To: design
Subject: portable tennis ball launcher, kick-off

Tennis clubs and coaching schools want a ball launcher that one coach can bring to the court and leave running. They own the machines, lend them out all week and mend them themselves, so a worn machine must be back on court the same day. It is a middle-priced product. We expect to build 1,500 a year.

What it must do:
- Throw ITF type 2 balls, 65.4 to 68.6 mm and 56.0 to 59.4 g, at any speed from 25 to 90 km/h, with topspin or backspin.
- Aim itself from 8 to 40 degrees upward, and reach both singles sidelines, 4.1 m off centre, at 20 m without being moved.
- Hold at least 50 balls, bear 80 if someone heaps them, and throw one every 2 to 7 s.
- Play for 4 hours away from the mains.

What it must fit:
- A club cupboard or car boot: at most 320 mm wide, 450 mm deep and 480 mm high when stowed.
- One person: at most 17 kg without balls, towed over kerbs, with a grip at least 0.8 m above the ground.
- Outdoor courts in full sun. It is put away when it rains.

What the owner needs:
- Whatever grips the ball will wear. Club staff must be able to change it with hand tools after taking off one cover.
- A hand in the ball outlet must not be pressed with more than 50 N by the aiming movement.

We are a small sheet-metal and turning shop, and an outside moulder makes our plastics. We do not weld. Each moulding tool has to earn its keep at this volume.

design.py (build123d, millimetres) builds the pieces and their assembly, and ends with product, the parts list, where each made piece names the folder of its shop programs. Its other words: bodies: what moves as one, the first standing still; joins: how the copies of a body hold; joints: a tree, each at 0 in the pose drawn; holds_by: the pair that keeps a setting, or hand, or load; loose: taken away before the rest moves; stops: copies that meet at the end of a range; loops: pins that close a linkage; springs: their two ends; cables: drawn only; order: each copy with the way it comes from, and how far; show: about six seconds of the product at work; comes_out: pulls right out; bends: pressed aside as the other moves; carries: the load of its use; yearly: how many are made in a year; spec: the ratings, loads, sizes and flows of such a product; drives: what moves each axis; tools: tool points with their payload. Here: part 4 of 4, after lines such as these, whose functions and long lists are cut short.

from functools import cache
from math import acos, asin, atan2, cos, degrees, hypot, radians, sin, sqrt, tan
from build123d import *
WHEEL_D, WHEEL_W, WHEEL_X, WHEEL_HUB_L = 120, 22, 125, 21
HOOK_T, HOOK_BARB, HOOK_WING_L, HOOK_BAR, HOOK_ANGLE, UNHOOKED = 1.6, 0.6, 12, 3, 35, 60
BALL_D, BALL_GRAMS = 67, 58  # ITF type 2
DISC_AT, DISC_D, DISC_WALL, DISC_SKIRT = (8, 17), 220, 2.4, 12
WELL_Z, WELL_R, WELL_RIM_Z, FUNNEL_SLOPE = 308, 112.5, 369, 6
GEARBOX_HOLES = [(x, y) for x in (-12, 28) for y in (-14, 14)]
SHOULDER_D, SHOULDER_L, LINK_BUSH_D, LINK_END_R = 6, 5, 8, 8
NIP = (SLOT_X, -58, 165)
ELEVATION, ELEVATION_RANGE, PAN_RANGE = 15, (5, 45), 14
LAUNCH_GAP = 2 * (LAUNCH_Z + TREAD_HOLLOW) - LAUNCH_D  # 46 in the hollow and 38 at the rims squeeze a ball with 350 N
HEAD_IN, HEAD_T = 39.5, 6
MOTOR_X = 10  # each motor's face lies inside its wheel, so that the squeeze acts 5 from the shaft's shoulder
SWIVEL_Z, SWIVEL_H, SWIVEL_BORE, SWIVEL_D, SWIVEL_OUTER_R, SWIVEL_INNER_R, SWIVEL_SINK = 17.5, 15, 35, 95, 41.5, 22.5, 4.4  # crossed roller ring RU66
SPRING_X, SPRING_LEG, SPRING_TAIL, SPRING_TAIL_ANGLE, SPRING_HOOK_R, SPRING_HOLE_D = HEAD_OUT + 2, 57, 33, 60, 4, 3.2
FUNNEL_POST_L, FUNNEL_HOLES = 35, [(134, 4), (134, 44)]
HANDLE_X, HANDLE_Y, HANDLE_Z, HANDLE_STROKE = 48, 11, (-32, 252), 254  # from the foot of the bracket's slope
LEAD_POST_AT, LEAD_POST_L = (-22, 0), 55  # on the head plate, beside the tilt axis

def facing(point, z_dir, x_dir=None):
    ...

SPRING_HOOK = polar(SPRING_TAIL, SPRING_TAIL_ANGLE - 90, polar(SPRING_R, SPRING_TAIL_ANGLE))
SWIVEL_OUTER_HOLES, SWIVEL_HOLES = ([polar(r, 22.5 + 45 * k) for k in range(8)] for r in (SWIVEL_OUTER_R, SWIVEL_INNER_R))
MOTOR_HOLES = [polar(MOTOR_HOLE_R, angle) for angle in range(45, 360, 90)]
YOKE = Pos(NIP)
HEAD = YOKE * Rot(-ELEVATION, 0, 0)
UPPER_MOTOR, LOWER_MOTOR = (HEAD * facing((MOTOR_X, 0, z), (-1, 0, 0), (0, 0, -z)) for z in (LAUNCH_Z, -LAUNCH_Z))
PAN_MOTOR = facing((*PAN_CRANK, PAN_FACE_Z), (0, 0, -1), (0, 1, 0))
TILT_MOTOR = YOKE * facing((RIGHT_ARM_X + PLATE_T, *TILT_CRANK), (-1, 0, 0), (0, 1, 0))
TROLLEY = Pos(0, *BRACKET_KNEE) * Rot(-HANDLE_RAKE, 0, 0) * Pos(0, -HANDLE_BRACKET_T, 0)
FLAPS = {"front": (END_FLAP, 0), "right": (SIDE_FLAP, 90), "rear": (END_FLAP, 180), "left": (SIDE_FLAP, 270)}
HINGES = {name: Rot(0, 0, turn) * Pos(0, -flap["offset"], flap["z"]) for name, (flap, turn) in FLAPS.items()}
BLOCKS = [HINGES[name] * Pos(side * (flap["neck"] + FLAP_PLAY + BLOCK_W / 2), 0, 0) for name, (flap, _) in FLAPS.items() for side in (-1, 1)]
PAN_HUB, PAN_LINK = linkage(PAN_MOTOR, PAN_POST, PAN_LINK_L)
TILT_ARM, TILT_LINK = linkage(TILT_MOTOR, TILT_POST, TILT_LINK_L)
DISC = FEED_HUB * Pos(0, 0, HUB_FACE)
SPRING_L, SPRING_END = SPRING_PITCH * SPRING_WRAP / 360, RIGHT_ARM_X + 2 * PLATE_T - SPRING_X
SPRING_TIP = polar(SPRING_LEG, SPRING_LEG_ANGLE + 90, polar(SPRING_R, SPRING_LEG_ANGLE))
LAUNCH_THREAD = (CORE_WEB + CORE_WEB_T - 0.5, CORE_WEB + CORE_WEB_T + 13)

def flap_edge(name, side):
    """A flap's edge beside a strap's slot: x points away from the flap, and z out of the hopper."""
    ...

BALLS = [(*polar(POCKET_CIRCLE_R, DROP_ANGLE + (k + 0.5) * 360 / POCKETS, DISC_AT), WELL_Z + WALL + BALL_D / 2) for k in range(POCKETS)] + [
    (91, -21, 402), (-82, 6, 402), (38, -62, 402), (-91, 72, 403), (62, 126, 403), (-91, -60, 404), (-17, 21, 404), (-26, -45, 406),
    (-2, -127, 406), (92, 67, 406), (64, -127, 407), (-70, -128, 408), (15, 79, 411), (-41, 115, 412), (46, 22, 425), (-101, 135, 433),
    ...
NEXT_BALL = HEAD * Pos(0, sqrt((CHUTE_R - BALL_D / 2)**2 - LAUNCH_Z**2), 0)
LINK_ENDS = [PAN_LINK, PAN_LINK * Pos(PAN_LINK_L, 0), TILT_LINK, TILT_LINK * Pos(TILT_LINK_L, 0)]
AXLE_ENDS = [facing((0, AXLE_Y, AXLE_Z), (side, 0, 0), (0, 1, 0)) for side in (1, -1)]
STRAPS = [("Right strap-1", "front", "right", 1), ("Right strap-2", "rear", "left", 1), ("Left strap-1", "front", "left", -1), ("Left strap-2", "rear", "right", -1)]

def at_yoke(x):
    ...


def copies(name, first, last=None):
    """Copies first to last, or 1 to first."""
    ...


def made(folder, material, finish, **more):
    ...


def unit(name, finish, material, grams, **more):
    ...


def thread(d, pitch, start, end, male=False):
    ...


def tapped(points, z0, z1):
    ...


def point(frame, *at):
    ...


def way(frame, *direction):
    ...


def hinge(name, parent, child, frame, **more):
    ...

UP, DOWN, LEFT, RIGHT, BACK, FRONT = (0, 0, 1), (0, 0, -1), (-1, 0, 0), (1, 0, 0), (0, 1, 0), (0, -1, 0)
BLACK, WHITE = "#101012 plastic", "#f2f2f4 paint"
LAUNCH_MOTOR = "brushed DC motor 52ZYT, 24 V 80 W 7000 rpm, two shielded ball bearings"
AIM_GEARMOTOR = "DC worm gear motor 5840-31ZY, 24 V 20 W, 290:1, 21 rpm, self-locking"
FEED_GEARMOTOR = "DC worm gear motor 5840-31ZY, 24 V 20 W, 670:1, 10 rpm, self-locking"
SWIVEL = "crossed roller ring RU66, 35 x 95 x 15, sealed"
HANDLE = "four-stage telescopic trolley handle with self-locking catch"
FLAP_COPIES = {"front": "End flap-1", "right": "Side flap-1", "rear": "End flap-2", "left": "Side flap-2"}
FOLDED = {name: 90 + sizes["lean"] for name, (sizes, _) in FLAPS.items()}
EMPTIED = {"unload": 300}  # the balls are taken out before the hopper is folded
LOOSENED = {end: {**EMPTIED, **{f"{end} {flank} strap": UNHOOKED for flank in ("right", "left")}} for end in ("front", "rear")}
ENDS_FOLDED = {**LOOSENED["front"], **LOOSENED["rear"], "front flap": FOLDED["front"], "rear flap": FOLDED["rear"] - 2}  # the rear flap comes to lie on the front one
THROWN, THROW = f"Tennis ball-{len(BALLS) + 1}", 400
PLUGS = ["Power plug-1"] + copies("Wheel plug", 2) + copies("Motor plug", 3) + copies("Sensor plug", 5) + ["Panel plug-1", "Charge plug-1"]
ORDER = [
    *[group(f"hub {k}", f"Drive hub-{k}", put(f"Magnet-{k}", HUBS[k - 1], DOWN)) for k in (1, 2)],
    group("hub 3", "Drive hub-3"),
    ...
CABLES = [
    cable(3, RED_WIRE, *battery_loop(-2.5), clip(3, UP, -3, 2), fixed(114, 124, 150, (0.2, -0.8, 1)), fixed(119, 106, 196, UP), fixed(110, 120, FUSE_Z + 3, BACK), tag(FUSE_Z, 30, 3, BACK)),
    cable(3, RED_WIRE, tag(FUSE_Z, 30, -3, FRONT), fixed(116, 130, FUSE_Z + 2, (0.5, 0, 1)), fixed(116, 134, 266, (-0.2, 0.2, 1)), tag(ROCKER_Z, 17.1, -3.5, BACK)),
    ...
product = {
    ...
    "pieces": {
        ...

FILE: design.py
        "Pivot block": made("pivot_block", "PA6-GF30", BLACK),
        "Feed disc": made("feed_disc", "ASA", BLACK),
        "Separator": made("separator", "stainless spring steel 301", "stainless steel", flexible=True),
        "Drive hub": made("drive_hub", "aluminium 6061-T6", "aluminium"),
        "Axle": made("axle", "free-cutting steel 11SMnPb30", "zinc steel"),
        "Yoke": made("yoke", "structural steel S355", "black paint"),
        "Yoke arm": made("yoke_arm", "structural steel S355", "black paint"),
        "Funnel": made("funnel", "aluminium 5052-H32", "aluminium"),
        "Pan link": made("pan_link", "mild steel S235", "zinc steel"),
        "Tilt link": made("tilt_link", "mild steel S235", "zinc steel"),
        "Pan motor plate": made("pan_motor_plate", "mild steel S235", "zinc steel"),
        "Pan hub": made("pan_hub", "aluminium 6061-T6", "aluminium"),
        "Head plate": made("head_plate", "aluminium 5052-H32", "black paint"),
        "Wheel housing": made("wheel_housing", "PA6-GF30", BLACK),
        "Motor cup": made("motor_cup", "aluminium 6061-T6", "aluminium"),
        "Tilt pin": made("tilt_pin", "stainless steel 303", "stainless steel"),
        "Tilt spring": made("tilt_spring", "stainless spring steel 301", "stainless steel"),
        "Wheel core": made("wheel_core", "aluminium 6061-T6", "aluminium"),
        "Tread": made("tread", "rubber NR", "black rubber"),
        "Handle bracket": made("handle_bracket", "aluminium 5052-H32", "black paint"),
        "Battery clamp": made("battery_clamp", "steel DC01", "zinc steel"),
        "Battery door": made("battery_door", "steel DC01", "black paint"),
        "Battery pad": made("battery_pad", "foam", "black rubber"),
        "Panel": made("panel", "steel DC01", "black paint"),
        "Main board": made("main_board", "FR4", "green plastic"),

        "Transport wheel": unit("trolley wheel 120 x 22, ribbed PP hub with solid tyre, bore 10", BLACK, "PP", 170),
        "Tennis ball": unit("tennis ball, ITF type 2", "#c8e63c felt", "felt", BALL_GRAMS, prop=True),
        "Foot": unit("rubber foot 30 x 10 with steel washer", "black rubber", "rubber", 7),
        "Handle frame": unit(HANDLE, BLACK, "aluminium", 240),
        "Handle middle": unit(HANDLE, "aluminium", "aluminium", 90),
        "Handle upper": unit(HANDLE, "aluminium", "aluminium", 75),
        "Handle grip": unit(HANDLE, BLACK, "aluminium", 130),
        "Right strap": unit("webbing strap 20 x 170 with slide buckle, as it lies at a right corner", "black fabric", "fabric", 4),  # all four are one article
        "Left strap": unit("webbing strap 20 x 170 with slide buckle, as it lies at a left corner", "black fabric", "fabric", 4),
        "Strap hook": unit("snap hook for 20 mm webbing, acetal", BLACK, "acetal (POM)", 1.4, flexible=True),
        "Friction sleeve": unit("rubber sleeve 7 x 10 x 7, EPDM, 70 Shore A", "black rubber", "rubber EPDM", 0.3),
        "Launch motor": unit(LAUNCH_MOTOR, "black paint", "steel", 580, threads=tapped(MOTOR_HOLES, 0, -9)),
        "Launch shaft": unit(LAUNCH_MOTOR, "steel", "steel", 20, threads=[thread(8, 1.25, (0, 0, LAUNCH_THREAD[0]), (0, 0, LAUNCH_THREAD[1]), True)]),
        "Aim gearmotor": unit(AIM_GEARMOTOR, "zinc steel", "steel", 340, threads=tapped(GEARBOX_HOLES, 0, -9)),
        "Aim shaft": unit(AIM_GEARMOTOR, "steel", "steel", 11),
        "Feed gearmotor": unit(FEED_GEARMOTOR, "zinc steel", "steel", 350, threads=tapped(GEARBOX_HOLES, 0, -9)),
        "Feed shaft": unit(FEED_GEARMOTOR, "steel", "steel", 11),
        "Wheel key": unit("parallel key DIN 6885 A 2 x 2 x 8", "steel", "steel", 0.2),
        "Swivel outer ring": unit(SWIVEL, "steel", "steel", 360),
        "Swivel inner ring": unit(SWIVEL, "steel", "steel", 260, threads=tapped(SWIVEL_HOLES, SWIVEL_H, 0)),
        "Trunnion bush": unit("flanged plain bush 10 x 12 x 7, acetal", "#d8d4c0 plastic", "acetal (POM)", 0.5),
        "Pivot bush": unit("flanged plain bush 8 x 10 x 5, acetal", "#d8d4c0 plastic", "acetal (POM)", 0.4),
        "Link bush": unit("flanged plain bush 6 x 8, acetal", "#d8d4c0 plastic", "acetal (POM)", 0.3),
        "Shoulder screw": unit("shoulder screw 6 x 5, M5", "steel", "steel", 5, threads=[thread(5, 0.8, (0, 0, -SHOULDER_L), (0, 0, -SHOULDER_L - 8), True)]),
        "Funnel post": unit("hexagon spacer M4 x 35, tapped through", "zinc steel", "steel", 8, threads=tapped([(0, 0)], 0, FUNNEL_POST_L)),
        "Sensor magnet": unit("NdFeB magnet 6 x 3, magnetised across its diameter", "nickel", "NdFeB", 0.6),
        "Hall switch": unit("Hall switch 55100, flange mount, 5 V", BLACK, "PBT-GF30", 3),
        "Angle sensor": unit("magnetic angle sensor module AS5600, 5 V", "green plastic", "FR4", 3),
        "Battery": unit("LiFePO4 battery pack 8S1P 32700, 25.6 V 6 Ah, with protection board and thermistor", "#2a5db0 plastic", "PVC", 1250),
        "Shell screw": {"bought": "ISO7380 M4x6", "finish": "stainless steel"},
        "Grip screw": {"bought": "ISO7380 M4x8", "finish": "stainless steel"},
        "Lifting grip": unit("carrying strap, webbing 25 x 243 x 2, with two eyelets for M4", "black fabric", "fabric", 12),
        "Warning label": unit("self-adhesive warning label 60 x 60, counter-rotating rollers", "#f2c200 plastic", "PVC", 1),
        "Axle clip": {"bought": "DIN6799 8", "finish": "stainless steel"},
        "Cable clip": unit("self-adhesive cable clip 12 mm", "white plastic", "PA6", 1),
        "Lead clamp": unit("P-clip for 5 mm cable, M4", "white plastic", "PA6", 0.6),
        "Sensor lead clamp": unit("P-clip for 2.5 mm cable, M4", "white plastic", "PA6", 0.5),
        "Lead post": unit("hexagon spacer M4 x 55, male and female", "zinc steel", "steel", 18,
                          threads=[thread(4, 0.7, (0, 0, 0), (0, 0, -HEAD_T), True), *tapped([(0, 0)], LEAD_POST_L, LEAD_POST_L - 10)]),
        "Main switch": unit("snap-in rocker switch for a 19.2 x 12.9 cut-out, one pole, 16 A at 30 V DC", BLACK, "PA6", 5),
        "Lamp": unit("snap-in LED lamp 8 mm, red", "#c0281e plastic", "PC", 2),
        "Start button": unit("snap-in push button 12 mm, momentary, 24 V 1 A", "#2e8b3d plastic", "PC", 4),
        "Fuse holder": unit("snap-in fuse holder, 16 A, with 5 x 20 fuse, 15 A", BLACK, "PBT-GF30", 8),
        "Charge fuse holder": unit("snap-in fuse holder, 16 A, with 5 x 20 fuse, 3 A", BLACK, "PBT-GF30", 8),
        "Charge socket": {"bought": "JACK 5.5x2.1"},
        "Power plug": unit("XT30UPB-M inlet with the lead's female plug, 2 poles, 15 A, 30 A peak", "#e0b020 plastic", "PA6", 2),
        "Wheel plug": unit("XT30UPB-F outlet with the lead's male plug, 2 poles, 15 A, 30 A peak", "#e0b020 plastic", "PA6", 2),
        "Battery plug": unit("XT30 plug, 2 poles, 15 A, 30 A peak", "#e0b020 plastic", "PA6", 1),
        "Motor plug": unit("JST XH socket and plug, 2 poles, 3 A", "white plastic", "PA6", 0.5),
        "Sensor plug": unit("JST XH socket and plug, 3 poles", "white plastic", "PA6", 0.6),
        "Panel plug": unit("JST XH socket and plug, 4 poles", "white plastic", "PA6", 0.8),
        "Charge plug": unit("JST VH socket and plug, 3 poles, 10 A", "#c0281e plastic", "PA6", 1.6),
        "Radio": unit("Bluetooth LE serial module JDY-23 on its socket, 5 V", "#1f4fa0 plastic", "FR4", 4),
        # Machine screws and set screws that have no lock nut go in with threadlocker
        **{name: {"bought": standard} for standard, names in {
            "ISO7380 M4x6": ["Door screw", "Panel screw", "Wall screw", "Lead clamp screw"], "ISO7380 M4x8": ["Pan plate screw"], "ISO7380 M4x12": ["Yoke screw", "Lead post screw"], "ISO4762 M4x16": ["Swivel screw"],
            "ISO7380 M4x10": ["Gearmotor screw", "Motor screw", "Cup screw", "Arm screw", "Funnel screw"],
            "ISO7380 M5x8": ["Bracket screw"], "ISO7380 M5x10": ["Handle screw"], "ISO10642 M5x16": ["Pin screw"], "ISO4762 M5x12": ["Disc screw"],
            "ISO7045 M3x6": ["Home switch screw", "Tilt sensor screw", "Board screw"], "ISO10642 M3x12": ["Index switch screw"],
            "TAPPING 4.2x19": ["Housing screw"], "TAPPING 4.2x16": ["Foot screw", "Clamp screw"], "TAPPING 4.2x9.5": ["Separator screw"],
            "TAPPING 2.9x16": ["Block screw"], "TAPPING 2.9x9.5": ["Pan sensor screw"],
            "ISO4026 M4x6": ["Hub set screw", "Balance screw"], "ISO7040 M8": ["Wheel nut"], "ISO10511 M3": ["Index switch nut"], "ISO4035 M8x1": ["Socket nut"],
            "ISO7089 M10": ["Axle washer"], "ISO7089 M8": ["Wheel washer"], "ISO7089 M5": ["Disc washer"], "INSERT M4x4": ["Insert"], "INSERT M4x6": ["Swivel insert"], "MAGNET 6x3": ["Magnet"],
            "CLINCH M4": ["Panel nut", "Wall nut", "Arm nut"], "CLINCH M5": ["Handle nut"], "STANDOFF M5x10": ["Pan post"], "STANDOFF M5x16": ["Tilt post"],
            "STANDOFF M3x12": ["Sensor post"], "STANDOFF M3x8": ["Board post"]}.items() for name in names},
    },
    "bodies": {
        "frame": ["Base-1"],
        "yoke": ["Yoke-1", "Yoke arm-1", "Swivel inner ring-1", "Pan hub-1", *copies("Yoke screw", 8), *copies("Arm screw", 2), *copies("Arm nut", 2), "Pivot bush-1", "Trunnion bush-1", "Sensor magnet-2",
                 "Pan post-1", "Shoulder screw-2", "Aim gearmotor-2", *copies("Gearmotor screw", 5, 8), "Hall switch-2", *copies("Home switch screw", 3, 4), "Angle sensor-2",
                 *copies("Sensor post", 2), *copies("Tilt sensor screw", 2), "Funnel-1", *copies("Funnel screw", 4), *copies("Funnel post", 2), "Cable clip-4",
                 *copies("Lead clamp", 2), *copies("Sensor lead clamp", 3), *copies("Lead clamp screw", 5)],
        "head": ["Head plate-1", "Wheel housing-1", *copies("Housing screw", 4), "Tilt pin-1", "Pin screw-1", "Sensor magnet-1", "Tilt post-1", "Shoulder screw-4", "Tilt spring-1",
                 "Lead post-1", "Lead post screw-1", *copies("Lead clamp", 3, 4),
                 *copies("Motor cup", 2), *copies("Cup screw", 8), *copies("Launch motor", 2), *copies("Motor screw", 8)],
        **{f"{name} wheel": [f"{piece}-{k}" for piece in ("Launch shaft", "Wheel core", "Tread", "Balance screw", "Wheel key", "Wheel nut")] + copies("Wheel washer", 2 * k - 1, 2 * k) for k, name in ((1, "upper"), (2, "lower"))},
        "pan crank": ["Aim shaft-1", "Drive hub-1", "Hub set screw-1", "Magnet-1", "Shoulder screw-1"],
        "tilt crank": ["Aim shaft-2", "Drive hub-2", "Hub set screw-2", "Magnet-2", "Shoulder screw-3", "Link bush-3"],
        "pan link": ["Pan link-1", *copies("Link bush", 2)],
        "tilt link": ["Tilt link-1", "Link bush-4"],
        "disc": ["Feed disc-1", "Feed shaft-1", "Drive hub-3", "Hub set screw-3", *copies("Disc screw", 2), *copies("Disc washer", 2), *copies("Magnet", 3, 6)],
        **{f"{name} flap": [copy] for name, copy in FLAP_COPIES.items()},
        **{f"{end} {flank} strap": [strap, f"Strap hook-{k}"] for k, (strap, end, flank, _) in enumerate(STRAPS, 1)},
        "right transport wheel": ["Transport wheel-1"],
        "left transport wheel": ["Transport wheel-2"],
        "handle middle": ["Handle middle-1"],
        "handle upper": ["Handle upper-1"],
        "handle grip": ["Handle grip-1"],
        "load": copies("Tennis ball", len(BALLS)),
        "next ball": [THROWN],
    },
    "joins": [
        *[[insert, "Base-1", "press"] for insert in copies("Insert", 6) + copies("Insert", 17, 24) + copies("Swivel insert", 8)],
        *[[insert, "Deck-1", "press"] for insert in copies("Insert", 7, 16)],
        *[[nut, "Shell-1", "press"] for nut in copies("Handle nut", 4) + copies("Panel nut", 4) + copies("Wall nut", 4)],  # these nuts and the pressed posts clinch the sheet into a groove
        *[[nut, "Handle bracket-1", "press"] for nut in copies("Handle nut", 5, 8)],
        *[[nut, "Yoke-1", "press"] for nut in copies("Arm nut", 2)],
        *[[f"Friction sleeve-{k}", f"Pivot block-{k}", "press"] for k in range(1, len(BLOCKS) + 1)],
        *[[strap, f"Strap hook-{k}", "sew"] for k, (strap, *_) in enumerate(STRAPS, 1)],
        *[[post, "Panel-1", "press"] for post in copies("Board post", 6)],
        *[[post, "Yoke arm-1", "press"] for post in copies("Sensor post", 2) + ["Trunnion bush-1"]],
        ["Pivot bush-1", "Yoke-1", "press"], ["Pan post-1", "Yoke-1", "press"], ["Tilt post-1", "Head plate-1", "press"],
        *[[bush, "Pan link-1", "press"] for bush in copies("Link bush", 2)],
        ["Link bush-4", "Tilt link-1", "press"],
        *[[f"Tread-{k}", f"Wheel core-{k}", "overmould"] for k in (1, 2)],
        *[[magnet, seat, "glue"] for magnet, seat in zip(copies("Magnet", 6) + copies("Sensor magnet", 2), copies("Drive hub", 2) + 4 * ["Feed disc-1"] + ["Wheel housing-1", "Pan hub-1"])],
        *[[clip, "Shell-1", "glue"] for clip in copies("Cable clip", 3) + copies("Cable clip", 5, 7)], ["Cable clip-4", "Yoke-1", "glue"],
        ["Warning label-1", "Shell-1", "glue"],
        ["Battery pad-1", "Battery clamp-1", "glue"],
        ["Battery plug-1", "Battery-1", "press"],  # it is plugged into the pack's socket
        *[[control, "Panel-1", "snap"] for control in ("Main switch-1", "Lamp-1", "Start button-1", "Fuse holder-1", "Charge fuse holder-1")],
        *[[part, "Main board-1", "solder"] for part in PLUGS + ["Radio-1"]],  # only the sockets are soldered; plugs and radio pull off
    ],

    "joints": [
        hinge("pan", "frame", "yoke", YOKE, range=[-PAN_RANGE, PAN_RANGE]),
        hinge("tilt", "yoke", "head", YOKE * facing((0, 0, 0), LEFT), range=[angle - ELEVATION for angle in ELEVATION_RANGE]),
        hinge("upper wheel", "head", "upper wheel", UPPER_MOTOR * Pos(0, 0, MOTOR_X)),
        hinge("lower wheel", "head", "lower wheel", LOWER_MOTOR * Pos(0, 0, MOTOR_X) * Rot(180, 0, 0)),
        hinge("feed", "frame", "disc", DISC),
        hinge("pan crank", "frame", "pan crank", PAN_MOTOR),
        hinge("pan link", "pan crank", "pan link", PAN_LINK),
        hinge("tilt crank", "yoke", "tilt crank", TILT_MOTOR),
        hinge("tilt link", "tilt crank", "tilt link", TILT_LINK),
        # Each flap's range is what it has alone; the second of a pair stops 2 or 3 degrees sooner, on the first
        *[hinge(f"{name} flap", "frame", f"{name} flap", HINGES[name] * facing((0, 0, 0), LEFT), range=[0, FOLDED[name]],
                after=LOOSENED.get(name, ENDS_FOLDED), holds_by=[f"Friction sleeve-{2 * k}", FLAP_COPIES[name]]) for k, name in enumerate(FLAPS, 1)],
        # A strap stays on its side flap; its hook is pulled out of the end flap's slot, and the webbing bends at the edge
        *[hinge(f"{end} {flank} strap", f"{flank} flap", f"{end} {flank} strap", flap_edge(flank, -side) * facing((0, 0, 0), FRONT), range=[0, UNHOOKED], flexes=strap,
                holds_by=[f"Strap hook-{k}", FLAP_COPIES[end]]) for k, (strap, end, flank, side) in enumerate(STRAPS, 1)],
        *[hinge(f"{name} transport wheel", "frame", f"{name} transport wheel", end * Pos(0, 0, WHEEL_X)) for name, end in zip(("right", "left"), AXLE_ENDS)],
        *[{"name": f"handle {name}", "type": "slide", "on": parent, "moves": f"handle {name}", "at": point(TROLLEY, 0, HANDLE_Y, HANDLE_Z[1]), "axis": way(TROLLEY, *UP),
           "range": [0, HANDLE_STROKE], "holds_by": pair}
          for name, parent, pair in (("middle", "frame", ["Handle middle-1", "Handle frame-1"]), ("upper", "handle middle", ["Handle upper-1", "Handle middle-1"]),
                                      ("grip", "handle upper", ["Handle grip-1", "Handle upper-1"]))],
        {"name": "unload", "type": "slide", "on": "frame", "moves": "load", "at": [*DISC_AT, WELL_Z], "axis": UP, "range": [0, EMPTIED["unload"]], "comes_out": True},
        {"name": "throw", "type": "slide", "on": "head", "moves": "next ball", "at": point(NEXT_BALL, 0, 0, 0), "axis": way(HEAD, *FRONT), "range": [0, THROW], "comes_out": True,
         "loose": True, "holds_by": "load"},
    ],
    "loops": [{"between": [f"{name} link", rocker], "at": point(end, 0, 0, SHOULDER_L / 2), "axis": way(end, 0, 0, 1)} for name, rocker, end in (("pan", "yoke", LINK_ENDS[1]), ("tilt", "head", LINK_ENDS[3]))],
    "stops": [{"joint": f"{name} flap", "at": 0, "between": [copy, "Deck-1"]} for name, copy in FLAP_COPIES.items()],
    "springs": [{"copy": "Tilt spring-1", "from": ["head", point(at_yoke(SPRING_X), *SPRING_TIP, 0)], "to": ["yoke", point(at_yoke(SPRING_X), *SPRING_HOOK, SPRING_END)]}],
    "bends": [[f"Strap hook-{k}", FLAP_COPIES[end]] for k, (_, end, _, _) in enumerate(STRAPS, 1)],
    "drives": [  # pan and tilt are driven through their cranks, so speed and torque change along the range
        {"joint": "pan", "by": ["Aim gearmotor-1", "Aim shaft-1"], "rated": 2, "peak": 6, "speed": 30},
        {"joint": "tilt", "by": ["Aim gearmotor-2", "Aim shaft-2"], "rated": 4, "peak": 10, "speed": 30},  # downward; upward it only lets the spring follow
        {"joint": "upper wheel", "by": ["Launch motor-1", "Launch shaft-1"], "rated": 0.11, "peak": 0.13, "speed": 42000},
        {"joint": "lower wheel", "by": ["Launch motor-2", "Launch shaft-2"], "rated": 0.11, "peak": 0.13, "speed": 42000},
        {"joint": "feed", "by": ["Feed gearmotor-1", "Feed shaft-1"], "rated": 3, "peak": 6, "speed": 50},
    ],
    "tools": [{"on": "Head plate-1", "at": NIP, "payload_kg": 0.058}],
    "carries": [{"on": ["Deck-1"], "newtons": 45}],  # 80 balls
    "cables": CABLES,
    "order": ORDER,
    "show": [
        {"move": {"upper wheel": 720, "lower wheel": 640, "pan": PAN_RANGE, "tilt": -10}, "seconds": 1.2},
        {"move": {"upper wheel": 1920, "lower wheel": 1700, "pan": -PAN_RANGE, "tilt": 30}, "seconds": 2},
        {"move": {"upper wheel": 3000, "lower wheel": 2660, "pan": 0, "tilt": 10, "feed": 90}, "seconds": 1.8},
        {"move": {"upper wheel": 3540, "lower wheel": 3140, "throw": THROW}, "seconds": 0.9, "steady": True},
    ],
    "spec": {
        "grams": 13100,
        "volts": 25.6, "watts": 35, "run_hours": 4,  # 35 W is the mean in play; running the wheels up takes 260 W for 3 s
        "loads": [  # the fastest throw: its recoil, and the ball's squeeze on each wheel; both last milliseconds
            {"on": "Head plate-1", "newtons": 270, "way": way(HEAD, *BACK), "at": list(NIP)},
            *[{"on": f"Tread-{k}", "newtons": 350, "way": way(HEAD, 0, 0, side), "at": point(HEAD, 0, 0, side * LAUNCH_GAP / 2)} for k, side in ((1, 1), (2, -1))]],
    },
}
